**Background**
A rental firm hires out farm machinery by the day and wants an electric spraying quadcopter for orchards and field crops. Customers with little training fly it from rough ground, fill it in a hurry, hose it down and load it on a trailer. Units go out again next morning.

**Goals**
- Carry 75 kg (75 L) of spray and deliver up to 40 L/min, with droplet size set in flight separately from flow.
- Lift at least 1.4 times its take-off weight at full throttle.
- Hover and spray at take-off mass for 5 minutes and land with a fifth of the charge left.
- Let one person fold it, unfold it and change the battery without tools. It must not start unless everything that folds is locked open.
- Let the yard change a broken blade, arm or pump with hand tools.

**Constraints**
- Take-off mass up to 150 kg, the limit of the operators' licence class.
- Ready to fly, within 3.7 m square. Folded, within a trailer bay 1.6 m long, 2.0 m wide and 1.0 m high.
- Battery up to 25 kg, for lifting by one person.
- Filling opening at least 100 mm clear, for the farms' hoses.
- Stands on a 15 degree side slope with a full tank, and survives a 3 g landing on level ground.
- Works at 0 to 40 °C in spray mist, dust and fertiliser, and takes a daily wash with a hose.
- 3,000 a year. A middle-priced product: cost matters, but not more than days lost to repair.
- The maker assembles in house and has machining, sheet metal, electronics and printing at hand, with regional suppliers of castings, mouldings, rubber, composites, forgings, profiles, tube work, springs and coatings.

# The design

**What 150 kg asks of four rotors**

With 75 kg of liquid, everything else gets 75 kg. I budget 74. Each rotor then hovers at 149 × 9.81 / 4 = 365 N. The full-throttle case is 585 N at 1,850 rpm and 45 N m. The rotor's own weight takes some of that off, so I load each arm with 570 N.

**Rotor size is set by the trailer**

Big, slow rotors save power. At 1.6 m a rotor lifts about 385 N with 30 N m at 1,500 rpm, or 4.7 kW at the shaft, and the aircraft draws about 21 kW. With 1.2 m rotors it would need a third more, 28 kW, and the pack would fall just short of 5 minutes once pumps and nozzles run. With 1.8 m rotors each arm grows by 135 mm: the open aircraft reaches 3.72 m and the folded one 1.66 m, both over their limits. So 1.6 m it is, with about 100 mm between neighbouring tip circles.

Torque alone would yaw so wide an aircraft slowly. Each rotor is therefore canted 5 degrees about its arm, which adds about 40 N m (385 N × sin 5° × 1.2 m) to the motor's 30.

**Folding arms longer than the frame is high**

The arms are 865 mm long and the frame stands only 544 mm up, so they can't fold down. Folding level, front and rear arms would collide, since their pivots are only 508 mm apart. The front arms sit 90 mm higher, fold back first, and the rear arms fold forward beneath them into a double polyurethane clip on each rail.

Each arm turns on a 12 mm shoulder bolt. The bolt doesn't carry the bending: machined lands on the arm root, 62.0 mm over both, slide between fork cheeks 62.1 apart. Motor torque and the canted lift together try to fold the arm with 45 + 43 = 88 N m. A hook 78 mm from the pivot holds that with 1.1 kN, its load nearly in line with its pin so that it isn't lifted. An inductive switch senses the hook itself, so an arm that is open but not latched reads as unlocked.

**Arms and frame**

The arm is a 50 × 2.5 carbon tube of 485 g. The same tube in aluminium would weigh 0.85 kg, 1.5 kg more for four. The weakest section near the root is at the cross-bolt holes: 570 N × 717 mm / 3,520 mm³ = 116 MPa, before the bonded socket helps. The drilled tube's fatigue strength is to be tested.

Two 30 × 80 aluminium box rails and three cross beams make the frame. An arm twists its joint with 570 N × 0.58 m = 330 N m. Two 8 mm dowels, 48 mm apart, would alone carry 6.9 kN each: 137 MPa in shear, but 143 on the cast fork, which yields near 160. The bolts' share is to be worked out. Four M8 clamp each joint; where they cross a rail they run in sleeves, since a bare box would be squeezed in.

**Blades that fold and mustn't flutter**

A blade of about 0.53 kg pulls roughly 7 kN outward at 1,850 rpm (centre of mass near 0.35 m from the shaft). Its 10 mm pivot bolt sees 45 MPa in double shear but about 310 in bending, and plain 304 stainless yields near 210. It must be of hardened stainless steel. Disc springs and friction washers keep a parked blade where it is put. The blade is glass-filled nylon, up to 13.6 mm thick for torsional stiffness. That is too thick for one shot, so it is moulded over a spar of the same nylon.

The motor is a direct-drive outrunner rated at 29 N m and 45 peak, with no gearbox to seal. At 36 rpm/V and 67 V it can reach 2,400 rpm unloaded. Two 6004 bearings carry the lift: one alone stands 2.5 kN of thrust, half its static rating. Their life is to be worked out.

**Tank in the middle, pack behind**

The tank sits on the centre, so the difference between front and rear thrust hardly changes as it empties. Its four load cells show the remaining load. A battery on top of the tank would mean lifting 19 kg above chest height for some users; behind it, the pack drops between four posts and onto a floating connector, and a sprung latch holds it. A tapered foot finds the bay, and a key screw admits the pack one way round only. The pack is 18 cells, 67 V, 45 Ah: 3.0 kWh. At 14 cells the current would rise from about 310 to 400 A, with heavier copper.

**From tank to mist**

Fan nozzles tie droplet size to pressure and so to flow. Spinning discs separate the two. Two hang under each rear arm, in the downwash. Each side has its own pump for 20 L/min at 3 bar, of which the 8 mm bore arm hose takes about 1 bar. Pumps have magnetic drives, so no shaft seal meets the chemicals.

**Dry electronics, short cables**

Each controller is a finned casting beside its arm tube, close to its motor. The other boards lie on the nose deck under a hood with a foam seal. Power leads run under the rails to two covered busbars. Arm wires and hoses pass inside the tubes, with a loop at each hinge.

**Making 3,000 a year**

Rails, beams and clamps are sawn from extrusions and drilled in jigs. Brackets are laser-cut and folded. Forks, roots and housings are die-cast with draft, then machined only at fits and holes; one fork design serves all four corners, turned over, so one tool makes 12,000 a year. Hub plates are forged. Covers, nozzles and pump casings are moulded, the tank is rotomoulded and flat seals are die-cut. The rotor motors' stators and magnets, the small motors, carbon tubes, sensors, valves and the battery are bought.

**Assembly and service**

The frame is bolted first, then landing gear, battery bay and nose deck with its boards and the battery cables. Arms arrive with motor and controller, the rear ones with nozzles too; each hangs on one bolt, then gets its lock, and its cables are connected. Tank, pumps and hoses follow, then covers, rotors and battery. Four screws free a pump, with its strainer. Four hub screws free a propeller, and then one bolt frees a blade. An arm is changed whole, since its tube is bonded; its cables, and a rear arm's hose, must be disconnected and threaded through the new one.

**Check**

The model that follows has the wider mouth of the pump casing's bore. The other changes named in these notes are still missing from it, and all of them hold up its release.

- Payload: missed for now. The tank holds 75 L, but the take-off mass allows only 70.
- Take-off mass: missed on present estimates. The budget gives 149 kg, but the pieces add up to about 76 kg and wiring to 3.9, so 155 kg full. Until weight comes out, the fill is limited to 70 L. At least 5 kg must go, plus whatever the other changes add: first from the pack, as far as test flights still last 5 minutes with stronger disc motors taking 2 kW (4 × 0.5), then from frame and castings, whose stresses must be worked out again.
- Lift: not shown yet. The battery puts the centre about 50 mm aft, so a rear rotor carries up to 401 N at 155 kg; 585 / 401 = 1.46, 4% over the limit, but the thrust is only calculated. It must be measured, also at 40 °C and with a low pack. Full hover asks the rear motors for 31 N m. They are rated 29, so stronger ones are needed unless their maker allows it for a whole flight at 40 °C.
- Flow: 40 L/min to be tested.
- Droplet size: missed at full flow. Flinging 10 L/min off a 58 mm disc at 18,000 rpm takes about 0.26 N m; the motor is rated at 0.1. At full flow it holds about 6,800 rpm, so fine drops need less flow. Each disc needs a motor rated 0.3 N m at 18,000 rpm, about 0.6 kW, in a housing with room and cooling for it, and leads, plugs and fuses to match.
- Endurance: met by calculation only while the present pack is new and warm: 0.8 × 3.0 kWh / 23 kW, about 6 minutes at 155 kg while spraying, with a fifth left. Its capacity at 0 °C and with age is to be worked out, and a lighter pack tested.
- Open size: met, 3.32 m. Folded: met, 1.39 m long, 1.7 m wide over the splayed rear blades, 0.87 m high.
- Folding and battery change without tools: met, but folding isn't yet safe in every order. One side must be folded before the other; with both front arms back first, the weight comes close to the rear feet. The skids must reach further aft, so that any order is safe, and the terrain radar must move with them to see past their crossbar; how far, and what that adds to the legs' load, is to be worked out.
- Start lock: missed as worded. Each arm's hook has a switch, and that interlock is to be tested. The blades fold too, but only friction holds them, with no lock or switch; they swing out as the rotor starts. Each blade needs a catch that holds it open, and each arm a fixed sensor that must find both catches shut in one slow turn before the rotor may start; the catch's load is to be worked out.
- Battery: met, 19 kg. Filling opening: met, 110 mm.
- Side slope: met, about 25 degrees (260 mm half track, centre about 570 mm up).
- 3 g landing: to be tested. On four legs a 28 × 2 leg sees about 1.1 kN × 0.10 m / 992 mm³ = 111 MPa. The same load on one skid doubles that, close to yield, so a thicker wall must be worked out. Each 500 N load cell sees about 0.6 kN; its overload limit must be confirmed.
- Repairs with hand tools: met, though a new arm needs its cables threaded and sealed again.
- Washing, dust, chemicals and 0 to 40 °C: to be tested, once the controllers' heat is worked out. The pump motor's O-ring stands 0.35 mm proud of its casing's bore, and a square edge could shave it; the bore's mouth therefore widens by 0.7 mm all round, over a depth of 2 mm, with rounded edges.
- Volume: the processes suit 3,000 a year. Cost: not costed; that must be done before release.

Two more risks remain. Blade flutter is calculated at 2,350 rpm, against 1,850 in use, and is to be tested. And four rotors give no reserve: losing one loses the aircraft. The flight processor must keep it inside a set boundary, clear of people by the distance it can travel while falling, which is to be worked out.

design.py (build123d, millimetres) builds the pieces and their assembly, and ends with product, the parts list, where each made piece names the folder of its shop programs. Its other words: bodies: what moves as one, the first standing still; joins: how the copies of a body hold; joints: a tree, each at 0 in the pose drawn; stops: copies that meet at the end of a range; springs: their two ends; order: each copy with the way it comes from, and how far; show: about six seconds of the product at work; yearly: how many are made in a year; spec: the ratings, loads, sizes and flows of such a product; drives: what moves each axis; tools: tool points with their payload; balances: it walks, flies, swims or balances; harnesses: wires and cables with their ends, holds and runs, cut to length. Part 1 of 5:

FILE: design.py
"""Agricultural spraying quadcopter. The nose points to -y; the aircraft's left is +x."""
import math
from collections import namedtuple
from functools import cache

from build123d import *


X, Y, Z = Vector(1, 0, 0), Vector(0, 1, 0), Vector(0, 0, 1)
BOTH = (1, -1)
FOUR = ((1, 1), (-1, 1), (-1, -1), (1, -1))
PITCH = {2.5: 0.45, 3: 0.5, 4: 0.7, 5: 0.8, 6: 1.0, 8: 1.25, 10: 1.5}  # ISO 261 coarse threads
FINE_PITCH = {8: 1, 10: 1, 12: 1.5, 16: 1.5, 20: 1.5}
CLINCH = {3: (4.2, 6.3, 1.5), 4: (5.4, 7.9, 2), 5: (6.4, 8.7, 2)}  # self-clinching nuts: shank, body, height
# A hole: its mouth, its way in, its size, and "tap", "fine tap", "blind tap", "ream" or "drill" if it is no plain through hole.
Bore = namedtuple("Bore", "at along d depth kind", defaults=[""])

# ---- Centre frame
RAIL_X, RAIL_Z, RAIL_W, RAIL_H = 175, 544, 30, 80
RAIL_FRONT, RAIL_REAR = -400, 485
RAIL_WEB, RAIL_FLANGE, STRIP_T, STRIP_Z = 2.5, 7, 7.5, 24  # the extrusions are thickened in strips for their screws
RAIL_IN, RAIL_OUT = RAIL_X - RAIL_W / 2, RAIL_X + RAIL_W / 2
RAIL_LOW, RAIL_TOP = RAIL_Z - RAIL_H / 2, RAIL_Z + RAIL_H / 2
BEAM_Y, BEAM_SIZE, BEAM_WALL = 280, 80, 3
BEAM_FACE = BEAM_Y + BEAM_SIZE / 2
FRONT_RISE = 90
FRONT_Z = RAIL_Z + FRONT_RISE
FRONT_TOP = FRONT_Z + BEAM_SIZE / 2
PORTS = [(27 * a, 20 * b) for a, b in FOUR]
TAIL_Y, TAIL_W, TAIL_H, TAIL_PORT = 470, 20, 60, 20
PLATE_T = 6
DOWEL_D, DOWEL_L, DOWELS = 8, 12, [(0, STRIP_Z), (0, -STRIP_Z)]  # they take the 330 N m with which an arm twists its joint
PIN_GRIP = 0.08  # oversize of the grooved and coiled pins in their reamed holes
SLEEVE_D, SLEEVE_WALL, SLEEVE_L = 12, 1.5, RAIL_W - RAIL_WEB
CELL_Y, CELL_H, CELL_W, CELL_PAD, CELL_LEG, CELL_SCREWS = 125, 12, 36, 5, 8, [(10, STRIP_Z), (-10, STRIP_Z)]
HOLDER_Y, HOLDER_T, HOLDER_LIP = -8, 24, 15.5  # the lips reach this far past the tube's axis and close 10 mm over it
HOLDER_SCREWS = [(-STRIP_Z, 19), (STRIP_Z, -19)]
TIE_H, TIE_FOOT, TIE_SCREW = 7, 2.5, 12
TRUNK_TIES, REAR_ARM_TIES, FRONT_ARM_TIE, HOSE_TIES = (167.5, (-165, -20, 130)), (182.5, (-185, -45, 95)), (169, -262), (RAIL_Z - STRIP_Z, (-110, 70))  # x (z for the hose) and y

# ---- Arm and its fold; an arm's x runs outward along the tube, and it folds toward its -y
SWEEP, DIHEDRAL, CANT, ARM_L = 42, 1.5, 5, 865
FOLD, DIHEDRAL_X = 131, 77
ARM_FOOT, PIVOT_OFF, PIVOT_D = (15, 1), 36, 12
FORK_H, FORK_SLOT, FORK_FLANGE, FORK_REACH = 80, 62.1, 7, 90
FORK_CUTTER, FORK_CUT = 125, [(24, -61.5), (86, -33.5)]
STOP_Y, FORK_WALL = 31, 6
TOOTH_X, TOOTH_Y, HOOK_PLAY, HOOK_DEPTH = 80, 44, 0.3, 4.8
SWITCH_AT, SWITCH_TURN, SWITCH_GAP, SWITCH_LUG = (70, 55), 21, 1, 6  # on the hook's horn, which leaves the switch's 2 mm once the hook is 1.3 mm up
STOP_X, STOP_GAP, STOP_SCREW_L = 49, 0.6, 12  # the stop screw sets the hook's play
ROOT_FROM, ROOT_TO, ROOT_D, MOUTH_TAPER = 35, 160, 58, 5
EAR_IN, EAR_OUT, EAR_FILLET, ROOT_LAND = 20, 30, 5, 31
EAR_MIDDLE = (EAR_IN + EAR_OUT) / 2
EAR_CORES = [(12.5, -31, -1, 4), (6, -24, 1, 4), (18, -25, 1, 4), (24, -25, -1, 4), (29, -20, 1, 4), (36, -8.5, -1, 5.5)]  # pins where bending leaves the ears unstressed: tip's x and y, way out, size
BUSH_D, BUSH_L, BUSH_FLANGE = 14, 10, 1
TUBE_D, TUBE_WALL, TUBE_FROM, TUBE_PAST = 50, 2.5, 62, 45
WEAR_FROM, WEAR_L, WEAR_T = 230, 80, 1
SOCKET_D, CROSS_BOLT_X = 50.2, 148
LEVER_AT, LEVER_T, LEVER_SWING, LEVER_PIN = (120, 41), 14, 14, 5
SPRING_X, SPRING_SEAT, SPRING_FITTED, SPRING_FREE, SPRING_D, SPRING_WIRE = 148, 29.5, 18.5, 23, 10, 1.2  # 20 N at rest, 50 N pressed
BUTTON_AT, BUTTON_PEG = (72, 11.5), 8
BUNG_D, BUNG_T, BUNDLE_Z, HOSE_Z, BUNDLE_D, HOSE_D = 46, 6, 8, -8, 14, 10

# ---- Motor, about the point where its shaft meets the tube's axis
MOUNT_FROM, MOUNT_TO, MOUNT_TOP, MOUNT_FOOT, MOUNT_BORE = -35, 45, 40, -40, 50.05
WING_Y, WING_T, FOOT_Y, SLIT = 43, 8, 20, 2
CLAMP_Z, CLAMP_XS, SAFETY_BOLT_X = -32, (-24, 0, 24), 30
BASE_SCREWS = [(16 * a, 36 * b) for a, b in FOUR]
BEARING_IN, BEARING_OUT, BEARING_W, SPACER_L = 20, 42, 12, 24  # ISO 15 size 6004
LIP_Z = MOUNT_TOP + 2 * BEARING_W + SPACER_L
STATOR_IN, STATOR_OUT, STATOR_Z, STATOR_H = 90, 132, 66, 28
STATOR_LEAD, STATOR_TURN = (-54.2, 0, 48), 30
BELL_D, BELL_IN, BELL_LOW, BELL_TOP, MAGNET_TOP = 150, 146, 62, 103, 96
HUB_Z, HUB_PILOT, HUB_SCREWS = 113, 28, [(16 * a, 16 * b) for a, b in FOUR]
SHAFT_END, SHAFT_HEAD, SHAFT_THREAD = 30, 6, 16
HUB_PAD, BLADE_R, BLADE_ROOT_T, BLADE_PIN, WASHER_T = 5.2, 58, 15, 10, 1
DISC_SPRING_H, BLADE_BUSH = 0.8, 14  # DIN 2093 C 20, 1.15 free; two in series keep about 225 N on the friction washers over 1.2 mm of tolerance
SHIM_Z = HUB_PAD + 2 * DISC_SPRING_H
BLADE_Z = SHIM_Z + 2 * WASHER_T + BLADE_ROOT_T / 2
HUB_HALF = (BLADE_Z + BLADE_ROOT_T / 2 + WASHER_T + HUB_PAD) / 2
ROTOR_D, CONING, BLADE_SWING = 1600, 32, 120
# A rotor lifts about 385 N with 30 N m at 1500 rpm, and 585 N with 45 N m at 1850 rpm.
# Even stations from pivot to tip: leading edge, trailing edge, thickness, pitch angle.
# Thickest at a quarter of the chord, a moist blade has 43 N m/rad in torsion and is free of flutter up to 2350 rpm.
BLADE_ROWS = [(18.5, -18.5, 13, 0), (23, -30, 13.6, 9), (31, -58, 13.4, 19), (36, -71, 12.8, 21), (37, -72, 12, 20), (36, -68, 11, 18.3), (35, -64, 10, 16.8), (33, -60, 9.2, 15.4),
              (31, -56, 8.4, 14.2), (29, -52, 7.6, 13.1), (27, -48, 6.8, 12.2), (25, -44, 6, 11.4), (23, -40, 5.2, 10.7), (21, -36, 4.4, 10.1), (18, -32, 3.6, 9.6)]
# The blade is moulded over a spar of the same nylon, since 13 mm in one shot would void
SPAR_FROM, SPAR_TO, SPAR_TAPER, SPAR_SHARE = 0.05, 0.76, 0.5, 0.42  # shares of the chord and of the thickness
SPAR_ROWS, SPAR_PIPS, SPAR_EYE, SPAR_EYE_T, SPAR_FLAT = 12, (1, 4, 7, 10), 32, 6, 15.5
POD_PLAN = [(-75, 52), (-22, 80), (36, 80), (78, 38), (86, 0)]
POD_ROWS = [(-68, 0.56), (-54, 0.76), (-12, 1), (2, 1), (38, 0.88), (64, 0.86)]  # height, share of the plan
POD_WALL, POD_FROM, POD_LOW, POD_TOP, POD_LOUVRES = 2, -46, -58, 60, (-39, -47)
POD_SCREWS = [(30, WING_Y, MOUNT_TOP - WING_T / 2), (37, FOOT_Y, CLAMP_Z)]
HOSE_SLOT_X = -72

# ---- Speed controller; its z points away from the tube's side
ESC_X, ESC_L, ESC_W = -162, 170, 92
ESC_BACK, ESC_SEAL, ESC_RIM, ESC_ROOF, ESC_FIN, ESC_WALL = 31, 34, 34.8, 62, 74, 3
FIN_XS = range(-20, 51, 7)
ESC_SCREWS = [(77 * a, 38 * b) for a, b in FOUR]
ESC_BOARD, ESC_BOARD_Z, ESC_BOARD_SCREWS = (138, 82), 56, [(63 * a, 35 * b) for a, b in FOUR]
ESC_LUG = 9
ESC_INLET_X, ESC_INLET_D, SUPPLY_PITCH, SUPPLY_HOLE, PHASE_PITCH, LEAD_HOLE = -8, 35, 12, 5.6, 12, 7.4
NOTCH_W, NOTCH_TOP = 44, 57
STRAP_XS, STRAP_Y, STRAP_W, STRAP_LUG = (-54, 53), 34, 14, 4
BOARD_T = 1.6

# ---- Nozzles, about the tube's axis
NOZZLE_PITCH, HANGER_L = 250, 40
STALK_SCREWS = [(13, 10), (-13, -10)]
STALK_STEP, STALK_END, STALK_WALL = -138, -158, 2.5
HOUSING_TOP, HOUSING_FLOOR, HOUSING_END, RIB_TOP = -140.5, -247, -250, -190
NOZZLE_D, INLET_X, INLET_TOP, INLET_THREAD, FITTING_L = 66, -41, -238, 10, 18
NOZZLE_SCREWS = [(13 * a, 13 * b) for a, b in FOUR]
CAP_TOP, CAP_END, NECK_END, NECK_D = -250.8, -258, -271, 20
RING_Z, DISC_Z, SPINDLE_END = -272, -278, -276
VALVE_X, VALVE_Z, VALVE_IN_X = -40, -110, -58
VALVE_SCREWS = [(6.5, -130), (-6.5, -130)]

# ---- Landing gear
SKID_D, SKID_WALL, SKID_BEND, SKID_X, SPLAY, RAKE = 28, 2, 56, 260, 8.7, 16
SKID_FOOT = [(-468, 0), (-310, 0), (-192, 87), (178, 87), (294, 0), (430, 0)]
LEG_RISE = (RAIL_LOW - SKID_D / 2) / math.cos(math.radians(SPLAY))
LEG_SHORT, LEG_BOLT, LEG_SOCKET_L = 12, 42, 62
LEG_SCREWS = (-45, 30)
BAR_D, BAR_WALL, BAR_Z, BAR_SHORT = 20, 1.5, {-1: 302, 1: 205}, 18
TEE_SCREWS, TEE_GAP, TEE_BOSS = [(-21, 0), (25, 16), (21, -17)], 0.4, 9
POD_RADAR_D, POD_RADAR_L, POD_RADAR_DROP, HANGER_T = 90, 118, 72, 8
POD_RADAR_SCREWS = [(-12, -50), (12, -50)]

# ---- Tank and pumps
TANK_WALL, TANK_SEAT, TANK_TOP = 3.5, RAIL_TOP + CELL_H, 822
SUMP_R, SHOULDER_R = 35, 22
PUMP_X, PUMP_TILT, PUMP_EDGE, PUMP_DOWN, TANK_LOW = 77, 25, (-222, 290), 33, 218
SUMP_FRONT = [(120, TANK_LOW), (154, 272), (157, 690)]
SUMP_SIDE = [(-224, 690), PUMP_EDGE, (PUMP_EDGE[0] + (PUMP_EDGE[1] - TANK_LOW) * math.tan(math.radians(PUMP_TILT)), TANK_LOW), (-130, TANK_LOW), (229, 345), (231, 690)]
KEEL_RISE, KEEL_SECTION = 38, [(165, -600), (165, -14), (15, 176)]  # the sump's floor is a vee behind its sloping edges
DRAIN_Z, DRAIN_D, DRAIN_BOSS, DRAIN_THREAD = 240, 18, 10, 16
SHOULDER_FRONT = [(194, TANK_SEAT), (210, 624), (208, 732), (128, TANK_TOP)]
SHOULDER_SIDE = [(-233, TANK_SEAT), (234, TANK_SEAT), (233, 800), (214, TANK_TOP), (20, TANK_TOP), (-231, 735)]
SHOULDER_PLAN = [(172, -240), (216, -150), (216, 240)]
FLARE_FRONT, FLARE_SIDE = [(122, 555), (190, 623), (190, 690)], [(-220, 555), (180, 555), (228, 603), (226, 690), (-220, 690)]
RECESS_Y, RECESS_W = -200, 80
NECK_Y, FILLER_BORE, FILLER_D, RING_H, FILLER_PITCH = 135, 110, 130, 17, 6
TANK_FEET = [(a * RAIL_X, b * CELL_Y) for a, b in FOUR]
METER_Z, METER_X, METER_L, METER_SCREW = 427, 22, 104, 36
PORT_D, PUMP_THREAD, PUMP_SEAT, PUMP_FACE, PUMP_END, PUMP_D = 28, 20, 2.4, 30, 100, 58
SEAT_H, PUMP_FLANGE, INSERT_L = 10, 9, 8
PUMP_SCREWS = [(24 * a, 24 * b) for a, b in FOUR]
OUTLET_Z, OUTLET_END, OUTLET_TURN, OUTLET_THREAD, ELBOW_SWIVEL = 15, 36, 38, 12, 20

# ---- Battery bay
BATTERY_W, BATTERY_LOW, BATTERY_TOP = 180, 327, 740
BAY_FRONT, BAY_REAR = BEAM_FACE, TAIL_Y - TAIL_W / 2
BAY_PLAY, FOOT_TAPER, FOOT_H, KEY_X = 0.5, 8, 16, 40  # the pack's foot is tapered to find the bay
POST_X, POST_SIZE, POST_WALL, POST_LIP, POST_LOW, POST_TOP = BATTERY_W / 2 + BAY_PLAY, 25, 3, 10, 332, 561
POST_SCREW_X, POST_SCREW_ZS = 15, (10, 24)
SHEET_T, SHEET_R = 2.5, 3
TRAY_W, TRAY_H = 232, 41
TERRAIN_AT, TERRAIN_SCREW = (100, 500, 370), 27  # aft of the bay, where it looks past the rear radar and its crossbar
SOCKET_H, SOCKET_SCREW, SOCKET_LEAD, SOCKET_TAIL = 42, 62, 24, 18
SOCKET_EAR, FLOAT_D, FLOAT_FLANGE, GUIDE_X, GUIDE_D, GUIDE_L = 4, 12, 2.2, 41, 8, 36  # the socket floats on rubber, and the pack's pins draw it into line
TAIL_SCREW, TAIL_COWL_H = 120, 52
LATCH_W, LATCH_H, LATCH_L, LATCH_TRAVEL, LATCH_POCKET, LATCH_SCREW = 36, 11, 44, 8, (4, 29), 28
LATCH_SPRING_D, LATCH_SPRING_WIRE, LATCH_SPRING_FITTED, LATCH_SPRING_FREE = 8, 0.8, 21, 28  # 7 N shut, 16 N open

# ---- Nose
DECK_Z = 548
DECK_LOW, DECK_FRONT, DECK_REAR, DECK_TIP = DECK_Z - SHEET_T, -412, -BEAM_FACE - SHEET_T, -486
LAMP_X, LAMP_YS = 52, (-461, -443)
CAMERA_SCREWS = [(16, -452), (-16, -452)]
CHEEK_SCREWS = [(98, -405), (142, -405)]
CHEEK_ROWS = [(-417, 198, 642, 186, 657), (-380, 213, 646, 194, 666), (-321, 215, 656, 196, 677)]  # y, side, its top, the roof's edge, its height
SHELL_WALL, CHEEK_IN = 2.5, 62
COWL_ROWS = [(DECK_Z, 66, -503, -306), (615, 81, -506.5, -303), (692, 88, -510.5, -300)]  # z, half width, front, back
CROWN_ROWS = [(692, 88, -512, -300), (705, 86, -508, -308), (726, 64, -491, -356)]
COWL_CUT, COWL_SCREWS = -418, [(36, -312), (-36, -312)]
RADAR_W, RADAR_H, RADAR_T, RADAR_Z, RADAR_LEAN = 74, 142, 18, 618, 3
RADAR_SCREWS = [(0, 52), (0, -52)]
TURRET_Y, TURRET_D, TURRET_Z, COLLAR_TOP, TURRET_TOP = -430, 86, 740, 760, 868
LIDAR_SCREWS = [(20, TURRET_Y), (-20, TURRET_Y)]
BRACKET_Y, BRACKET_W = -470, 56
ANTENNA_X, ANTENNA_Y, POST_H, POST_FOOT, ANTENNA_H = 161, -321, 28, 4.2, 32
ANTENNA_FEET, ANTENNA_SCREWS = [(14, 38), (-14, 38)], [(13, 0), (-13, 0)]
BUSBARS = {"+": (-386, 26), "-": (-360, 12)}  # y and drop under the deck
BUSBAR_L, BUSBAR_W, BUSBAR_T, INSULATOR_X = 244, 20, 6, 113
PAIR_XS, PAIR_GAP = {"battery": 28, "rear": 62, "front": 90}, 7
COVER_Y, COVER_SIZE, COVER_SCREW, COVER_GAP, COMB_T = -373.5, (256, 75, 50), 138, 0.8, 6
CONTROL_AT, CONTROL_BOARD, CONTROL_SCREWS = (0, -360.5), (112, 64), [(51 * a, 27 * b) for a, b in FOUR]
SIDE_BOARD_AT, SIDE_BOARD, SIDE_BOARD_SCREWS = (102, -360.5), (84, 62), [(37 * a, 26 * b) for a, b in FOUR]
STANDOFF_L, DAMPER_H = 10, 8
BULKHEAD_XS, BULKHEAD_Z, CHIN_HOLE_Y, GROMMET_D = (35, 98, 128), 580, -425, 22
HOOD_X, HOOD_FRONT, HOOD_EAVES, HOOD_RIDGE, HOOD_WALL = 149, -397, 657, 668, 2
RIM_X, RIM_FRONT, RIM_TOP, RIM_T, HOOD_GAP, HOOD_SEAL_T, LIMITER_D = 159, -410, 672, 3, 2, 3, 5.6
HOOD_FEET, HOOD_SCREW_X = [(x, -404) for x in (-76, -26, 26, 76)], 154
HOOD_PORTS, HOOD_VENT = [(4, 612), (-36, 632)], (45, 585)
# Where each cable passes the seal on the bulkhead or on the hood: x, z and its hole
AFT_HOLES = {"front left": (39.5, 584.5, 2.4), "rear left": (39.5, 575.5, 5), "battery": (30.5, 584.5, 3), "terrain radar": (30.5, 575.5, 3),
             "front right": (-39.5, 584.5, 2.4), "rear right": (-39.5, 575.5, 5), "rear radar": (-30.5, 580, 3),
             "supply": (98, 580, 6.6), "pumps": (-102, 578, 8.4), "left cells": (-94, 585, 4.6), "right cells": (-92, 577, 4.6),
             **{f"{name} {lead}": (s * x, z, d) for name, s in (("left", 1), ("right", -1)) for lead, x, z, d in (("whip", 123, 582, 1.6), ("satellite", 129, 586, 1.6), ("lock", 132, 579, 2.4))}}
FORE_HOLES = {"front radar": (-1, 616, 3), "compass": (7, 617, 3), "left lamp": (9, 609, 3), "right lamp": (1, 607, 3), "lidar": (-36, 638, 3.3), "camera": (-36, 626, 2.8)}
COMPASS_Z, COMPASS_SIZE, COMPASS_SCREW = 714, (28, 22, 10), 20
MODULE_X, MODULE_SCREW = 52, 42
FUSE_Z, FUSE_SCREW, FUSE_SIZE = 560, 25, (40, 16, 16)

CORNERS = {"front left": (1, -1, -35), "front right": (-1, -1, 5), "rear left": (1, 1, -5), "rear right": (-1, 1, -58)}


# ======== Sketches and features that many pieces share
def level(z):
    return Plane.XY.offset(z)


def side_view(x=0):
    """Sketch y and z; the normal is +x."""
    return Plane.YZ.offset(x)


def front_view(y=0):
    """Sketch x and z; the normal is -y."""
    return Plane.XZ.offset(-y)


def facing(at, along):
    """A plane whose normal is along; its x is the piece's x where it can be."""
    along = Vector(along).normalized()
    return Plane(at, x_dir=Y if abs(along.X) > 0.999 else X - along * along.X, z_dir=along)


def point(frame, x=0, y=0, z=0):
    return (frame * Pos(x, y, z)).position


def way(frame, direction):
    return point(frame, *direction) - frame.position


def symmetric(half):
    """Completes an outline that is given for +x."""
    return [*half, *[(-p[0], *p[1:]) for p in reversed(half) if p[0]]]


def inset(corners, wall):
    """The corners (x, y[, radius]) of an outline, moved inward by wall."""
    spots = [Vector(*p[:2]) for p in corners]
    turn = math.copysign(1, sum(a.cross(b).Z for a, b in zip(spots, spots[1:] + spots[:1])))
    moved = []
    for i, corner in enumerate(corners):
        before, after = (spots[i] - spots[i - 1]).normalized(), (spots[(i + 1) % len(spots)] - spots[i]).normalized()
        spot = spots[i] + Z.cross(before + after) * (turn * wall / (1 + before.dot(after)))
        moved.append((spot.X, spot.Y, *[r - math.copysign(1, turn * before.cross(after).Z) * wall for r in corner[2:]]))
    return moved


def outline(corners, plane=Plane.XY):
    """A polygon; a third number rounds that corner."""
    spots = [Vector(*p[:2]) for p in corners]
    if sum(a.cross(b).Z for a, b in zip(spots, spots[1:] + spots[:1])) < 0:
        return outline(corners[::-1], plane)
    bends = []
    for i, (spot, corner) in enumerate(zip(spots, corners)):
        back, ahead = (spots[i - 1] - spot).normalized(), (spots[(i + 1) % len(spots)] - spot).normalized()
        if len(corner) > 2:
            half, radius = math.radians(back.get_angle(ahead)) / 2, corner[2]
            bends.append([spot + back * (radius / math.tan(half)), spot + (back + ahead).normalized() * (radius / math.sin(half) - radius), spot + ahead * (radius / math.tan(half))])
        else:
            bends.append([spot])
    edges = []
    for last, bend in zip(bends, bends[1:] + bends[:1]):
        edges += [Edge.make_line(last[-1], bend[0]), *([Edge.make_three_point_arc(*bend)] if len(bend) > 1 else [])]
    return plane.location * Face(Wire(edges))


def panel(width, height, radius=0, at=(0, 0), plane=Plane.XY):
    return outline([(at[0] + a * width / 2, at[1] + b * height / 2, *[radius] * bool(radius)) for a, b in FOUR], plane)


def circles(d, spots=((0, 0),), plane=Plane.XY):
    with BuildSketch(plane) as sketch:
        with Locations(*spots):
            Circle(d / 2)
    return sketch.sketch


def slot(a, b, width, plane=Plane.XY):
    with BuildSketch(plane) as sketch:
        SlotCenterPoint((Vector(a) + Vector(b)) / 2, b, width)
    return sketch.sketch


def turned(profile, mode=Mode.ADD):
    """Revolves (radius, z[, rounding]) about z."""
    revolve(outline(profile, Plane.XZ), Axis.Z, mode=mode)


def revolved(profile):
    with BuildPart() as part:
        turned(profile)
    return part.part


def ring(inner, outer, low, high, mode=Mode.ADD):
    turned([(inner / 2, low), (outer / 2, low), (outer / 2, high), (inner / 2, high)], mode)


def peg(at, along, d, length, draft=0, mode=Mode.ADD):
    """A round boss or core pin, d across at its foot."""
    with Locations(facing(at, along)):
        foot = (Align.CENTER, Align.CENTER, Align.MIN)
        if draft:
            Cone(d / 2, d / 2 - length * math.tan(math.radians(draft)), length, align=foot, mode=mode)
        else:
            Cylinder(d / 2, length, align=foot, mode=mode)


def draft_sections(corners, plane, height, draft, both=False):
    end = inset(corners, abs(height) * math.tan(math.radians(draft)))
    return [*([outline(end, plane.offset(-height))] if both else []), outline(corners, plane), outline(end, plane.offset(height))]


def tapered(corners, plane, height, draft, mode=Mode.ADD, both=False):
    """An outline drawn up from its plane (down, if height is negative) with draft."""
    loft(draft_sections(corners, plane, height, draft, both), ruled=True, mode=mode)


def rib(corners, plane, height, draft):
    """The same as a solid of its own, for patterns of ribs, fins and pockets."""
    return Solid.make_loft([section.outer_wire() for section in draft_sections(corners, plane, height, draft)], ruled=True)


def box(x0, x1, y0, y1, radius=0):
    """The corners of a rectangle."""
    return [(x, y, *[radius] * bool(radius)) for x, y in ((x0, y0), (x1, y0), (x1, y1), (x0, y1))]


def tap_drill(d):
    return round(d - PITCH[d] + 0.001, 2 if d < 3 else 1)


def drill(bores):
    """Cuts the holes; blind threads end in a 118 degree point, three pitches further in."""
    cutters = []
    for bore in bores:
        plane, end = facing(bore.at, bore.along), [(0, bore.depth)]
        if "blind" in bore.kind:
            core, depth = tap_drill(bore.d) / 2, bore.depth + 3 * PITCH[bore.d]
            end = [(core, bore.depth), (core, depth), (0, depth + 0.6 * core)]
        section = outline([(0, -0.5), (bore.d / 2, -0.5), (bore.d / 2, bore.depth), *end], Plane(plane.origin, plane.x_dir, -plane.y_dir))
        cutters.append(Solid.revolve(section, 360, Axis(plane.origin, plane.z_dir)))
    if cutters:
        add(cutters, mode=Mode.SUBTRACT)


def flange(start, end, height):
    """A 90 degree sheet flange on the edge start to end (the sheet lies to its left), up to z = height or down to it."""
    along = (Vector(end) - Vector(start)).normalized()
    reach, (near, far) = SHEET_R + SHEET_T, (SHEET_T, 0) if height > 0 else (0, SHEET_T)
    section = [(-1, far), (reach, far, reach), (reach, height), (SHEET_R, height), (SHEET_R, near, SHEET_R), (-1, near)]
    extrude(outline(section, Plane(Vector(start), along.cross(Z), -along)), math.dist(start, end), dir=along)


def mirrored(part, plane):
    with BuildPart() as other:
        add(part)
        mirror(about=plane, mode=Mode.REPLACE)
    return other.part


# ======== Where the limbs lie
ARM_IN_FORK = Pos(*ARM_FOOT) * Rot(0, 0, SWEEP)
HORN = Pos(*SWITCH_AT) * Rot(0, 0, SWITCH_TURN)  # the face that the lock switch senses runs along its y
SWITCH_SEAT = -SWITCH_GAP - 0.7 - SWITCH_LUG


def in_fork(x, y, *radius):
    """A point of the arm's plan, in the fork's."""
    return (*tuple(point(ARM_IN_FORK, x, y))[:2], *radius)


def fork_place(side, end):
    """Arms with clockwise rotors take the same fork upside down."""
    x, z = (RAIL_OUT + PLATE_T, FRONT_Z) if end < 0 else (RAIL_OUT, RAIL_Z)
    return Pos(side * x, end * BEAM_Y, z) * Rot(0, 0, 90 - 90 * side) * Rot(90 - 90 * side * end, 0, 0)


def hinge_in_root(hand):
    return Pos(DIHEDRAL_X, 0, 0) * Rot(0, hand * DIHEDRAL, 0) * Pos(-DIHEDRAL_X, 0, 0)


def root_place(side, end):
    return fork_place(side, end) * ARM_IN_FORK * hinge_in_root(side * end).inverse()


def head_in_root(hand):
    return Pos(ARM_L, 0, 0) * Rot(90 - 90 * hand + hand * CANT, 0, 0)


def esc_in_head(hand):
    return Pos(ESC_X, 0, 0) * Rot(-90 * hand, 0, 0)


def clip_centre(end):
    """Where a folded tube crosses the holder: out from the rail's face and up from its middle."""
    pivot = fork_place(1, end) * ARM_IN_FORK * Pos(0, -PIVOT_OFF)
    arm = pivot * Rot(0, 0, -FOLD) * pivot.inverse() * root_place(1, end)
    centre = point(arm, (HOLDER_Y - arm.position.Y) / way(arm, X).Y)
    return centre.X - RAIL_OUT, centre.Z - RAIL_Z


def skid_place(side):
    """The skid is flat: its x runs aft and its y up the legs."""
    up = Z.rotate(Axis.Y, -side * SPLAY)
    return Plane((side * SKID_X, 0, SKID_D / 2), Y, Y.cross(up)).location


def leg_spot(end, rise):
    return SKID_FOOT[0 if end < 0 else -1][0] - end * rise * math.tan(math.radians(RAKE)), rise


def leg_place(side, end):
    """Where a leg's axis meets the rail; z runs down the leg and x outward."""
    skid = skid_place(side)
    top = point(skid, *leg_spot(end, LEG_RISE))
    return Plane(top, way(skid, Z) * side, point(skid, *leg_spot(end, 0)) - top).location


def bar_end(side, end):
    return point(skid_place(side), *leg_spot(end, (BAR_Z[end] - SKID_D / 2) / math.cos(math.radians(SPLAY))))


def pump_place(side):
    """On its seat on the sump's sloping face; z points out of the tank and x along the outlet."""
    return Pos(side * PUMP_X, *PUMP_EDGE) * Rot(90 + PUMP_TILT, 0, 0) * Pos(0, -PUMP_DOWN, SEAT_H - PUMP_SEAT) * Rot(0, 0, 90 + side * OUTLET_TURN)


def seat_place(side):
    return pump_place(side) * Pos(0, 0, PUMP_SEAT - SEAT_H)


def elbow_place(side):
    return pump_place(side) * Plane((OUTLET_END, 0, OUTLET_Z), -Z, X).location * Rot(0, 0, -side * ELBOW_SWIVEL)


# Tie mounts on the left rail: z points away from it and y along the bundle.
TIE_PLACES = [*[Pos(x, y, RAIL_LOW) * Rot(180, 0, 0) for x, ys in (TRUNK_TIES, REAR_ARM_TIES) for y in ys], Plane((*FRONT_ARM_TIE, RAIL_LOW), Y, -Z).location,
              *[Pos(RAIL_OUT, y, HOSE_TIES[0]) * Rot(0, 90, 0) for y in HOSE_TIES[1]]]
RAIL_IN_LEG = leg_place(1, -1).inverse() * Pos(RAIL_X, leg_place(1, -1).position.Y, RAIL_LOW)
LEG_TO_BAR = way(leg_place(1, 1), Z).get_angle(X)
RADAR_PLACE = Pos(0, COWL_ROWS[0][2] + RADAR_T - 2, DECK_Z) * Rot(90 + RADAR_LEAN, 0, 0) * Pos(0, RADAR_Z - DECK_Z, 0)


# ======== Centre frame
RAIL_BOLTS = [(end * BEAM_Y + y, z) for end in BOTH for y, z in PORTS] + [(TAIL_Y, s * TAIL_PORT) for s in BOTH]
RAIL_HOLES = [
    *[Bore((RAIL_W / 2, y, z), -X, SLEEVE_D + 0.2, STRIP_T + 1) for y, z in RAIL_BOLTS],
    *[Bore((-RAIL_W / 2, y, z), X, 8.5, RAIL_WEB + 1) for y, z in RAIL_BOLTS],
    *[Bore((RAIL_W / 2, end * BEAM_Y + y, z), -X, DOWEL_D, STRIP_T + 1, "ream") for end in BOTH for y, z in DOWELS],
    *[Bore((0, leg_place(1, end).position.Y - end * y, -RAIL_H / 2), Z, 6, RAIL_FLANGE + 1, "tap") for end in BOTH for y in LEG_SCREWS],
    *[Bore((RAIL_W / 2, end * CELL_Y + y, z), -X, 5, STRIP_T + 1, "tap") for end in BOTH for y, z in CELL_SCREWS],
    *[Bore(point(place, 0, TIE_SCREW) - Vector(RAIL_X, 0, RAIL_Z), way(place, -Z), 4, STRIP_T if place.position.Z > RAIL_LOW + 1 else RAIL_FLANGE, "tap") for place in TIE_PLACES],
    *[Bore((RAIL_W / 2, HOLDER_Y + s * y, z), -X, 5, STRIP_T + 1, "tap") for z, y in HOLDER_SCREWS for s in BOTH],
]
DECK_SCREWS = [(-385, 528), (-367, 528)]
RAIL_HOLES += [Bore((-RAIL_W / 2, y, z - RAIL_Z), X, 5.5, RAIL_WEB + 1) for y, z in DECK_SCREWS]


def rail_bore():
    web, strip, top = RAIL_W / 2 - RAIL_WEB, RAIL_W / 2 - STRIP_T, RAIL_H / 2 - RAIL_FLANGE
    upper = [(web, STRIP_Z - 5, 1), (strip, STRIP_Z - 5, 1), (strip, STRIP_Z + 5, 1), (web, STRIP_Z + 5, 1), (web, top, 1.5), (-web, top, 1.5)]
    return [*upper, *[(x, -z, r) for x, z, r in reversed(upper)]]


@cache
def make_left_rail(drilled=True):
    with BuildPart() as rail:
        with BuildSketch(front_view(RAIL_REAR)):
            RectangleRounded(RAIL_W, RAIL_H, 2)
            add(outline(rail_bore()), mode=Mode.SUBTRACT)
        extrude(amount=RAIL_REAR - RAIL_FRONT)
        drill(RAIL_HOLES * drilled)
    return rail.part


def make_right_rail(drilled=True):
    return mirrored(make_left_rail(drilled), Plane.YZ)


def make_rail_plug():
    with BuildPart() as plug:
        tapered(box(-RAIL_W / 2, RAIL_W / 2, -RAIL_H / 2, RAIL_H / 2, 2), Plane.XY, 3, 2)
        tapered(inset(rail_bore(), -0.3), Plane.XY, -8, 0.6)
        tapered(box(-9, 4, -29.5, 29.5, 2), level(-8), 8, 2, Mode.SUBTRACT)
    return plug.part


def port_holes(half, ports):
    return [Bore((s * half, y, z), X * -s, 8, 22, "tap") for s in BOTH for y, z in ports]


def post_holes(y, along):
    return [Bore((s * (POST_X + POST_SCREW_X), y, POST_TOP - z - RAIL_Z), along, 5, STRIP_T + 0.5, "tap") for s in BOTH for z in POST_SCREW_ZS]


BEAM_SCREW_XS = [s * x for s in BOTH for x in (MODULE_X - MODULE_SCREW, MODULE_X + MODULE_SCREW, HOOD_SCREW_X)]
FRONT_BEAM_HOLES = [
    *port_holes(RAIL_OUT, PORTS),
    *[Bore((s * ANTENNA_X + x, ANTENNA_Y + y + BEAM_Y, BEAM_SIZE / 2), -Z, 4, STRIP_T + 0.5, "tap") for s in BOTH for x, y in ANTENNA_FEET],
    *[Bore((x, y + BEAM_Y, BEAM_SIZE / 2), -Z, 4, STRIP_T + 0.5, "tap") for x, y in COWL_SCREWS],
    *[Bore((x, -BEAM_SIZE / 2, 0), Y, 4, STRIP_T + 0.5, "tap") for x in BEAM_SCREW_XS],
]
REAR_BEAM_HOLES = [
    *port_holes(RAIL_IN, PORTS),
    *post_holes(BEAM_SIZE / 2, -Y),
    *[Bore((s * x, 0, BEAM_SIZE / 2), -Z, d, STRIP_T + 0.5, "tap") for s in BOTH for x, d in ((SOCKET_SCREW, 5), (TAIL_SCREW, 4))],
    *[Bore((a * SOCKET_LEAD, 0, b * BEAM_SIZE / 2), Z * -b, 25, STRIP_T + 1) for a, b in FOUR],
]
TAIL_BEAM_HOLES = [*port_holes(RAIL_IN, [(0, TAIL_PORT), (0, -TAIL_PORT)]), *post_holes(-TAIL_W / 2, Y), *[Bore((s * LATCH_SCREW, 0, TAIL_H / 2), -Z, 5, 9, "tap") for s in BOTH],
                   Bore((KEY_X, -TAIL_W / 2, 0), Y, 5, STRIP_T + 0.5, "tap")]


def beam(half, holes):
    """A box extrusion with four screw ports for the hinge forks."""
    with BuildPart() as part:
        with BuildSketch(side_view()) as section:
            RectangleRounded(BEAM_SIZE, BEAM_SIZE, 3)
            RectangleRounded(BEAM_SIZE - 2 * BEAM_WALL, BEAM_SIZE - 2 * BEAM_WALL, 1.5, mode=Mode.SUBTRACT)
            with Locations(*[(math.copysign(BEAM_SIZE / 2 - 7, y), z) for y, z in PORTS]):
                Rectangle(10, 5)
            inner, outer = BEAM_SIZE / 2 - STRIP_T, BEAM_SIZE / 2 - 1
            for strip in (box(-9, 9, inner, outer, 1), box(inner, outer, -12, 12, 1), box(-outer, -inner, -12, 12, 1), box(-outer, -27, inner, outer, 2)):
                add(outline(strip))
            with Locations(*PORTS):
                Circle(7)
                Circle(tap_drill(8) / 2, mode=Mode.SUBTRACT)
        extrude(section.sketch, half, both=True)
        drill(holes)
    return part.part


def make_front_beam(drilled=True):
    return beam(RAIL_OUT, FRONT_BEAM_HOLES * drilled)


def make_rear_beam(drilled=True):
    return beam(RAIL_IN, REAR_BEAM_HOLES * drilled)


def make_tail_beam(drilled=True):
    with BuildPart() as part:
        with BuildSketch(side_view()):
            RectangleRounded(TAIL_W, TAIL_H, 3)
            add(outline(box(STRIP_T - TAIL_W / 2, TAIL_W / 2 - BEAM_WALL, -13, 13, 2)), mode=Mode.SUBTRACT)
            with Locations((0, TAIL_PORT), (0, -TAIL_PORT)):
                Circle(tap_drill(8) / 2, mode=Mode.SUBTRACT)
        extrude(amount=RAIL_IN, both=True)
        drill(TAIL_BEAM_HOLES * drilled)
    return part.part


PLATE_HOLES = [Bore((y, z + rise, PLATE_T), -Z, DOWEL_D, PLATE_T + 1, "ream") for y, z in DOWELS for rise in (0, FRONT_RISE)]


def make_corner_plate(drilled=True):
    """Carries the front beam and its fork above the rail."""
    with BuildPart() as plate:
        extrude(outline(box(-40, 40, -RAIL_H / 2 + 4, FRONT_RISE + BEAM_SIZE / 2, 8)), PLATE_T)
        extrude(circles(8.5, [(y, z + rise) for y, z in PORTS for rise in (0, FRONT_RISE)]), PLATE_T, mode=Mode.SUBTRACT)
        drill(PLATE_HOLES * drilled)
    return plate.part


def tube(d, wall, length):
    with BuildPart() as part:
        ring(d - 2 * wall, d, 0, length)
    return part.part


def make_crush_sleeve():
    return tube(SLEEVE_D, SLEEVE_WALL, SLEEVE_L)


HOLDER_FOOT, AERIAL_AT = 5, (51, -22)
HOLDER_HOLES = [Bore((HOLDER_FOOT, z, s * y), -X, 7.3, HOLDER_FOOT + 1) for z, y in HOLDER_SCREWS for s in BOTH]


def make_arm_holder(drilled=True):
    """Two soft jaws, one above the other, for the folded tubes."""
    (low_x, low), (high_x, high) = clip_centre(1), clip_centre(-1)
    seat, half, low_lip, high_lip = TUBE_D / 2 + WEAR_T + 0.05, HOLDER_T / 2, low_x + HOLDER_LIP, high_x + HOLDER_LIP
    with BuildPart() as holder:
        tapered([(2, -36), (low_lip, low - 34, 5), (low_lip, low + 28), (high_lip, low + 36, 3), (high_lip, high + 34, 8), (25, high + 34, 5), (24, 72), (2, 40)], Plane.XY, half, 2, both=True)
        pockets = ([(8, -31, 2), (low_x - 12, low - 30, 1.5), (low_x - 24, low - 20), (low_x - 31, low - 10), (low_x - 31, low + 5, 2), (8, low + 5, 2)],
                   [(9, low + 10, 2), (low_x - 30, low + 10, 2), (low_x - 19, low + 27), (low_x, low + 32), (low_x + 10.5, low + 30, 2), (high_x + 10, low + 38, 2), (high_x + 10, high - 32, 2), (high_x - 6, high - 32), (high_x - 18, high - 27), (high_x - 27, high - 18, 2), (29, high - 18, 2), (28, 70), (9, 42, 2)],
                   [(29, high - 13, 2), (high_x - 30, high - 13, 2), (high_x - 31, high + 10), (high_x - 24, high + 21), (high_x - 14, high + 29, 0.6), (30, high + 29, 2)])
        add([rib(pocket, level(s * half), -s * (half - 2.5), 2) for pocket in pockets for s in BOTH], mode=Mode.SUBTRACT)
        for x, z in (clip_centre(1), clip_centre(-1)):
            for s in BOTH:
                peg((x, z, 0), Z * s, 2 * seat, half + 1, -3, Mode.SUBTRACT)
        for s in BOTH:
            peg((*AERIAL_AT, 0), Z * s, 11, half, 2)
        tapered(box(0, HOLDER_FOOT, -37, 38), Plane.XY, 27, 0.6, both=True)
        extrude(circles(3.3, [AERIAL_AT]), half, both=True, mode=Mode.SUBTRACT)
        drill(HOLDER_HOLES * drilled)
    return holder.part


# ======== Landing gear
def skid_corners():
    rise = LEG_RISE - LEG_SHORT * math.cos(math.radians(RAKE))
    return [leg_spot(-1, rise), *SKID_FOOT, leg_spot(1, rise)]


SKID_HOLES = [Bore((*leg_spot(end, LEG_RISE - LEG_BOLT * math.cos(math.radians(RAKE))), SKID_D / 2), -Z, 6.2, SKID_D + 1) for end in BOTH]


def make_skid():
    with BuildPart() as skid:
        with BuildLine() as path:
            FilletPolyline(*skid_corners(), radius=SKID_BEND)
        start, second = (Vector(p) for p in skid_corners()[:2])
        with BuildSketch(Plane(start, Z, second - start)):
            Circle(SKID_D / 2)
            Circle(SKID_D / 2 - SKID_WALL, mode=Mode.SUBTRACT)
        sweep(path=path.wire())
        drill(SKID_HOLES)
    return skid.part


LEG_FLANGE, LEG_PAD = 6, 19
LEG_SOCKET_HOLES = [Bore((LEG_PAD, 0, LEG_BOLT), -X, 6.2, 2 * LEG_PAD + 1), *[Bore(point(RAIL_IN_LEG, 0, y), way(RAIL_IN_LEG, -Z), 6.6, LEG_FLANGE + 1) for y in LEG_SCREWS]]


@cache
def make_leg_socket_a(machined=True):
    """For the front left and rear right legs; z runs down the leg."""
    rail = Plane(RAIL_IN_LEG)
    with BuildPart() as socket:
        peg((0, 0, -10), Z, 37.5, LEG_SOCKET_L + 10, 0.8)
        tapered(box(-LEG_PAD - 0.72, LEG_PAD + 0.72, -7.5, 7.5, 1.5), level(-10), LEG_SOCKET_L + 4, 0.8)
        split(bisect_by=rail, keep=Keep.BOTTOM)
        tapered([(-13, -55, 8), (13, -55, 8), (32, -14, 12), (32, 14, 12), (13, 40, 8), (-13, 40, 8)], rail, -LEG_FLANGE, 18)
        peg((0, 0, LEG_SOCKET_L), -Z, SKID_D - 0.6, LEG_SOCKET_L - LEG_SHORT - 0.4, 1.3, Mode.SUBTRACT)
        peg((0, 0, LEG_SHORT + 1), -Z, 23, 25, 2.5, Mode.SUBTRACT)
        if machined:
            peg((0, 0, LEG_SHORT), Z, SKID_D + 0.2, LEG_SOCKET_L, mode=Mode.SUBTRACT)
            peg((0, 0, LEG_SOCKET_L), -Z, SKID_D + 1.2, 2, 45, Mode.SUBTRACT)
            drill(LEG_SOCKET_HOLES)
    return socket.part


def make_leg_socket_b(machined=True):
    return mirrored(make_leg_socket_a(machined), Plane.XZ)


def bar_length(end):
    return round(2 * (bar_end(1, end).X - BAR_SHORT))


def make_front_crossbar():
    return tube(BAR_D, BAR_WALL, bar_length(-1))


def make_rear_crossbar():
    return tube(BAR_D, BAR_WALL, bar_length(1))


def tee_half(hole):
    """Half of the clamp between a leg and a crossbar, which runs along x."""
    leg = X.rotate(Axis.Z, LEG_TO_BAR)
    plan = [(-28, -9, 4), (-21, -28, 3), (25, -28, 6), (58, -13.5, 3), (58, 13.5, 3), (29, 26, 6), (-13, 31, 3), (-28, 9, 4)]
    with BuildPart() as tee:
        peg(leg * -50, leg, SKID_D + 6, 100)
        peg((0, 0, 0), X, BAR_D + 6, 70)
        extrude(panel(140, 100), TEE_GAP + 3)
        tapered(plan, level(TEE_GAP), 20, 2, Mode.INTERSECT)
        with Locations(*TEE_SCREWS):
            peg((0, 0, TEE_GAP), Z, 9.5, TEE_BOSS - TEE_GAP, 1.5)
            peg((0, 0, TEE_BOSS), Z, 8.6, 12, -2, Mode.SUBTRACT)
            peg((0, 0, 0), Z, hole, TEE_BOSS + 1, -0.6, Mode.SUBTRACT)
        peg(leg * -50, leg, SKID_D, 100, mode=Mode.SUBTRACT)
        peg((0, 0, 0), X, BAR_D, 70, mode=Mode.SUBTRACT)
    return tee.part


def make_tee_cap():
    return tee_half(4.5)


def make_tee_body():
    return mirrored(tee_half(3.3), Plane.XZ)


RADAR_HANGER_HOLES = [Bore((9, 17, HANGER_T / 2), -X, 4.5, 8.5), Bore((-9, 17, HANGER_T / 2), X, 4, 8.5, "tap")]


def make_radar_hanger(drilled=True):
    with BuildPart() as hanger:
        extrude(outline(symmetric([(21, -59, 6), (21, -42, 6), (12, -22, 10), (17, -7, 8), (17, 8, 5), (9, 12), (9, 23, 2)])), HANGER_T)
        extrude(circles(BAR_D + 0.05), HANGER_T, mode=Mode.SUBTRACT)
        extrude(panel(SLIT, 20, at=(0, 16)), HANGER_T, mode=Mode.SUBTRACT)
        drill(RADAR_HANGER_HOLES * drilled)
    return hanger.part


RADAR_HANGER_HOLES += [Bore((x, y, HANGER_T), -Z, 4.5, HANGER_T + 1) for x, y in POD_RADAR_SCREWS]

# ======== Battery bay
POST_L = POST_TOP - POST_LOW
POST_HOLES = [Bore((POST_SCREW_X, POST_WALL, s * (POST_L / 2 - z)), -Y, 5.5, POST_WALL + 1) for s in BOTH for z in POST_SCREW_ZS]


def make_battery_post(drilled=True):
    """A tee: its web guides the pack sideways, and its lip fore and aft."""
    with BuildPart() as post:
        extrude(outline([(-POST_LIP, 0, 0.5), (POST_SIZE, 0, 0.5), (POST_SIZE, POST_WALL, 0.5), (POST_WALL, POST_WALL, 1), (POST_WALL, POST_SIZE, 0.5), (0, POST_SIZE, 0.5), (0, POST_WALL, 0.5),
                         (-POST_LIP, POST_WALL, 0.5)]), POST_L / 2, both=True)
        drill(POST_HOLES * drilled)
    return post.part


Sheet = namedtuple("Sheet", "corners flanges holes notch", defaults=[()])  # the flat face, its flanges, all holes, and a notch's corners from the middle of each flange's edge


def folded(sheet):
    with BuildPart() as part:
        extrude(outline(sheet.corners), SHEET_T)
        for start, end, height in sheet.flanges:
            flange(start, end, height)
            if sheet.notch:
                along = Vector(end) - Vector(start)
                extrude(outline(sheet.notch, Plane(Vector(start) + along / 2 + Z * height, along, along.cross(Z))), 2 * (SHEET_R + SHEET_T), mode=Mode.SUBTRACT)
        drill(sheet.holes)
    return part.part


TRAY_Z = BATTERY_LOW - SHEET_T
TRAY_PLAN = box(-TRAY_W / 2, TRAY_W / 2, BAY_FRONT + SHEET_R, BAY_REAR - SHEET_R)
TRAY = Sheet(TRAY_PLAN, [(*TRAY_PLAN[:2], TRAY_H), (*TRAY_PLAN[2:], TRAY_H)], [
    *[Bore((s * (POST_X + POST_SCREW_X), y, POST_LOW + z - TRAY_Z), along, 5.5, SHEET_T + 1) for s in BOTH for z in POST_SCREW_ZS for y, along in ((BAY_FRONT, -Y), (BAY_REAR, Y))],
    *[Bore((x, 410, 0), Z, 12, SHEET_T + 1) for x in (-50, 0, 50)],  # drains
], symmetric([(POST_X - 10, -19, 4), (POST_X, 1)]))


def make_battery_tray():
    return folded(TRAY)


# About the radar's middle; its flange hangs on the screws of the left rear post.
TERRAIN_WALL = BAY_REAR + SHEET_T - TERRAIN_AT[1]
TERRAIN_PLAN = [(-36, TERRAIN_WALL + SHEET_R + SHEET_T), (36, TERRAIN_WALL + SHEET_R + SHEET_T), (36, 22, 6), (-36, 22, 6)]
TERRAIN_BRACKET = Sheet(TERRAIN_PLAN, [(*TERRAIN_PLAN[:2], -36)], [
    *[Bore((POST_X + POST_SCREW_X - TERRAIN_AT[0], TERRAIN_WALL, POST_LOW + z - TERRAIN_AT[2]), Y, 5.5, SHEET_T + 1) for z in POST_SCREW_ZS],
    *[Bore((s * TERRAIN_SCREW, 0, 0), Z, 4, SHEET_T + 1, "drill") for s in BOTH]])

def make_terrain_bracket():
    return folded(TERRAIN_BRACKET)


LATCH_POCKETS, LATCH_FLOOR, LATCH_EAR = ((-15.5, -7), (-4.5, 4.5), (7, 15.5)), 2.4, 4


def make_battery_latch():
    """A sprung bolt, with y = 0 on the bay's rear face: the pack's foot pushes it back, and it shoots over the ledge."""
    with BuildPart() as latch:
        tapered(box(-LATCH_W / 2, LATCH_W / 2, -LATCH_TRAVEL, LATCH_L, 1), Plane.XY, LATCH_H, 0.6)
        extrude(outline([(-LATCH_TRAVEL, 1.5), (0, LATCH_H), (-LATCH_TRAVEL, LATCH_H)], side_view()), LATCH_W, both=True, mode=Mode.SUBTRACT)
        add([rib(box(*xs, *ys), level(LATCH_FLOOR), LATCH_H, -0.6) for xs in LATCH_POCKETS for ys in (LATCH_POCKET, (-4, 1.5))], mode=Mode.SUBTRACT)
        tapered(box(-15.5, 15.5, LATCH_POCKET[1] + 3, LATCH_L - 4, 1), level(LATCH_FLOOR), LATCH_H, -0.6, Mode.SUBTRACT)
        tapered(box(-15, 15, LATCH_L - 3.6, LATCH_L - 0.4, 1), level(LATCH_H), 16, 1)
    return latch.part


def latch_way():
    with BuildPart() as room:
        tapered(box(-LATCH_W / 2 - 0.2, LATCH_W / 2 + 0.2, -5, LATCH_L), Plane.XY, LATCH_H + 0.2, 0.6)
    return room.part


def make_latch_housing():
    """Its middle post seats the spring; the other two stop the bolt at both ends of its travel."""
    front, rear = LATCH_POCKET
    with BuildPart() as housing:
        tapered(box(-LATCH_W / 2 - 3.4, LATCH_W / 2 + 3.4, 0.5, rear + 1, 2), Plane.XY, LATCH_H + 3.8, 1)
        tapered(box(-LATCH_SCREW - 7, LATCH_SCREW + 7, 1, TAIL_W - 1, 4), Plane.XY, LATCH_EAR, 1)
        add(latch_way(), mode=Mode.SUBTRACT)
        for (left, right), room in zip(LATCH_POCKETS, (LATCH_TRAVEL, LATCH_SPRING_FITTED, LATCH_TRAVEL)):
            play = 2.5 if room == LATCH_TRAVEL else 0.5
            tapered(box(left + play, right - play, front + room - 0.05, rear + 0.05), level(LATCH_H + 0.2), LATCH_FLOOR + 0.4 - LATCH_H, 0.6)
        extrude(circles(5.5, [(s * LATCH_SCREW, TAIL_W / 2) for s in BOTH]), LATCH_EAR, mode=Mode.SUBTRACT)
    return housing.part


def make_latch_spring():
    return tube(LATCH_SPRING_D, LATCH_SPRING_WIRE, LATCH_SPRING_FITTED)


def screw_well(at, along, depth, wall=2):
    """A sunk seat for an M4 screw that bears on the face at `at`; the outside is added before the shell is trimmed."""
    peg(Vector(at) + along * wall, along, 9.5, depth, -1.2, Mode.SUBTRACT)
    peg(Vector(at) - along, along, 4.5, wall + 2, mode=Mode.SUBTRACT)


def tail_body(wall=0):
    rows = [(0, box(-189, 189, 236, 392, 14)), (30, box(-184, 184, 237, 362, 14)), (TAIL_COWL_H, box(-172, 172, 238, 338, 14))]
    with BuildPart() as body:
        loft([outline(inset(plan, 1.2 * wall), level(min(z, TAIL_COWL_H - wall))) for z, plan in rows], ruled=True)
        for s in BOTH * bool(wall):
            peg((s * TAIL_SCREW, BEAM_Y, 0), Z, 13.5, TAIL_COWL_H, -1.2, Mode.SUBTRACT)
    return body.part


def tail_opening():
    with BuildPart() as opening:
        tapered(symmetric([(52, 250, 4), (52, 314, 4), (94, 314, 4), (94, 420)]), level(-1), TAIL_COWL_H + 2, -3)
    return opening.part


def make_tail_cowl():
    with BuildPart() as cowl:
        add(tail_body())
        add(tail_body(SHELL_WALL), mode=Mode.SUBTRACT)
        add(tail_opening(), mode=Mode.SUBTRACT)
        for s in BOTH:
            screw_well((s * TAIL_SCREW, BEAM_Y, 0), Z, TAIL_COWL_H)
    return cowl.part


# ======== Arm fold
FORK_HOLES = [
    Bore((*in_fork(0, -PIVOT_OFF), FORK_H / 2), -Z, PIVOT_D, FORK_H + 1, "ream"),
    *[Bore((0, y, z), X, 8.5, FORK_FLANGE + 1) for y, z in PORTS],
    *[Bore((0, y, z), X, DOWEL_D, FORK_FLANGE + 1, "ream") for y, z in DOWELS],
    Bore(point(ARM_IN_FORK * HORN, SWITCH_SEAT + SWITCH_LUG), way(ARM_IN_FORK * HORN, -X), 8, SWITCH_LUG + 1, "fine tap"),
    Bore(point(ARM_IN_FORK, STOP_X, STOP_Y + FORK_WALL), way(ARM_IN_FORK, -Y), 6, FORK_WALL + 1, "tap"),
]


def fork_pocket():
    """The room between the cheeks as cast; its core draws along +x."""
    with BuildPart() as pocket:
        extrude(outline([(FORK_FLANGE, -30.3, 1.5), (150, -31.7), (150, 31.7), (FORK_FLANGE, 30.3, 1.5)], front_view(200)), 270)
        extrude(outline([(0, -60), (150, -66), (150, 100), in_fork(FORK_REACH + 10, STOP_Y), in_fork(0, STOP_Y)]), FORK_H, both=True, mode=Mode.INTERSECT)
    return pocket.part


def make_hinge_fork(machined=True):
    """Flange, two cheeks and a back wall; the wall carries the arm's stop screw, the lock's tooth and the lug for its switch."""
    back = STOP_Y + FORK_WALL
    with BuildPart() as fork:
        tapered([(-1.2, -43), (52, -43, 16), in_fork(FORK_REACH, -16, 6), in_fork(FORK_REACH, STOP_Y - 2), in_fork(FORK_REACH - 3, back), in_fork(14, back), (-1.2, 37)], Plane.XY, FORK_H / 2, 1, both=True)
        tapered([in_fork(TOOTH_X, back - 3), in_fork(FORK_REACH - 3, back - 3), in_fork(FORK_REACH - 3.2, back - 0.3), in_fork(TOOTH_X + 1.5, TOOTH_Y), in_fork(TOOTH_X, TOOTH_Y)], Plane.XY, 12, 1.5, both=True)
        tapered([(SWITCH_SEAT, -18), (SWITCH_SEAT + SWITCH_LUG, -20), (SWITCH_SEAT + SWITCH_LUG, 7.5, 1.5), (SWITCH_SEAT, 7.5, 1.5)], Plane(ARM_IN_FORK * HORN), 8, 1.5, both=True)
        pockets = ([(4, -38, 3), (26, -38, 3), (26, -8, 3), (15, 8, 3), (4, 8, 3)], [(31, -10, 3), (42, -10, 3), (42, 69, 3), (4, 35, 3), (4, 12, 3), (17, 12)], [(46, -10, 3), (54, -30, 2), (88, 48, 3), (57, 82, 3), (46, 72, 3)])
        add([rib(pocket, level(s * FORK_H / 2), -s * 4, 6) for pocket in pockets for s in BOTH], mode=Mode.SUBTRACT)
        add(fork_pocket(), mode=Mode.SUBTRACT)
        if machined:
            split(bisect_by=side_view(), keep=Keep.TOP)
            extrude(slot(*[in_fork(*p) for p in FORK_CUT], FORK_CUTTER), FORK_SLOT / 2, both=True, mode=Mode.SUBTRACT)
            drill(FORK_HOLES)
    return fork.part


LAND_FROM, LAND_TO, BOLT_PAD, LUG_IN, LUG_OUT = 64, 100, 29.5, LEVER_T / 2 + 0.3, 14


def root_holes(hand):
    hinge = hinge_in_root(hand)
    return [Bore(point(hinge, 0, -PIVOT_OFF, EAR_OUT), way(hinge, -Z), BUSH_D, 2 * EAR_OUT + 1, "ream"),
            Bore(point(hinge, *LEVER_AT, LUG_OUT), way(hinge, -Z), LEVER_PIN, 2 * LUG_OUT + 1, "ream"),
            Bore((CROSS_BOLT_X, 0, BOLT_PAD), -Z, 6.2, 2 * BOLT_PAD + 1)]


@cache
def knuckle(machined):
    """The part of the root that lies square to the pivot: ears, ribbed block, stop pad and lever lugs."""
    plan = [(ROOT_FROM + 1, 0), (-15, -PIVOT_OFF + 9.5, 15), (-15.5, -PIVOT_OFF), (-15, -PIVOT_OFF - 15, 13), (3, -PIVOT_OFF - 15, 15), (LAND_FROM, -33), (LAND_TO - 1, -32, 2), (LAND_TO, 0), (LAND_TO - 1, STOP_Y - STOP_GAP, 2), (44, STOP_Y - STOP_GAP, 2), (42, 0)]
    with BuildPart() as part:
        extrude(outline(plan), 40, both=True)
        with BuildPart(mode=Mode.INTERSECT):  # drafted from the pivot at the ears, and from the tube's axis beyond them
            for start, end, half in ((-20, ROOT_FROM + 1.6, [(-52, 30.5), (-PIVOT_OFF, 30.9), (5, 30.3)]), (ROOT_FROM + 1.6, LAND_FROM - 2, [(-52, 30.2), (0, 30.8), (10, 30.6), (32, 14)]),
                                     (LAND_FROM - 2, 110, [(-52, 30.4), (0, 31.5), (10, 31.3), (32, 14)])):
                extrude(outline(half + [(y, -z) for y, z in reversed(half)], side_view(start)), end - start)
        with BuildPart(mode=Mode.SUBTRACT):  # cable way between the ears, behind their web
            tapered(box(-30, ROOT_FROM, -EAR_IN, EAR_IN, EAR_FILLET), front_view(-PIVOT_OFF), 41, -1.6, both=True)
            extrude(outline([(-20, -60), (40, -60), (40, -32), (9.5, -39), (9, -PIVOT_OFF), (9.5, -33), (40, -26), (40, 5), (-20, 5)]), 40, both=True, mode=Mode.INTERSECT)
        bays = ((47, 59), (64, 77), (82, 94))
        add([rib(box(*xs, *zs, 1.5), front_view(-3.5), 50, -1.8) for xs in ((42, 59), *bays[1:]) for zs in ((-25, -11), (-6, 6), (11, 25))], mode=Mode.SUBTRACT)
        add([rib(box(*xs, *zs, 1.5), front_view(3.5), -34, -2) for xs in bays for zs in ((-25, -7), (7, 25))], mode=Mode.SUBTRACT)
        with BuildPart():
            for s in BOTH:
                tapered(box(LEVER_AT[0] - 14, LEVER_AT[0] + 14, *sorted((s * LUG_IN, s * LUG_OUT))), front_view(20), -32, 1.5)
            extrude(outline([(LEVER_AT[0] + x, y, *r) for x, y, *r in symmetric([(13, 20), (6, LEVER_AT[1] + 7, 5)])]), 20, both=True, mode=Mode.INTERSECT)
        for s in BOTH * machined:
            extrude(outline([(-20, s * EAR_OUT), (LAND_FROM + 4, s * EAR_OUT, 10), (LAND_FROM + 4, s * 45), (-20, s * 45)], front_view(15)), 75, mode=Mode.SUBTRACT)
            extrude(outline(box(0, LAND_TO + 1, *sorted((s * ROOT_LAND, s * 45))), front_view(15)), 75, mode=Mode.SUBTRACT)
    return part.part
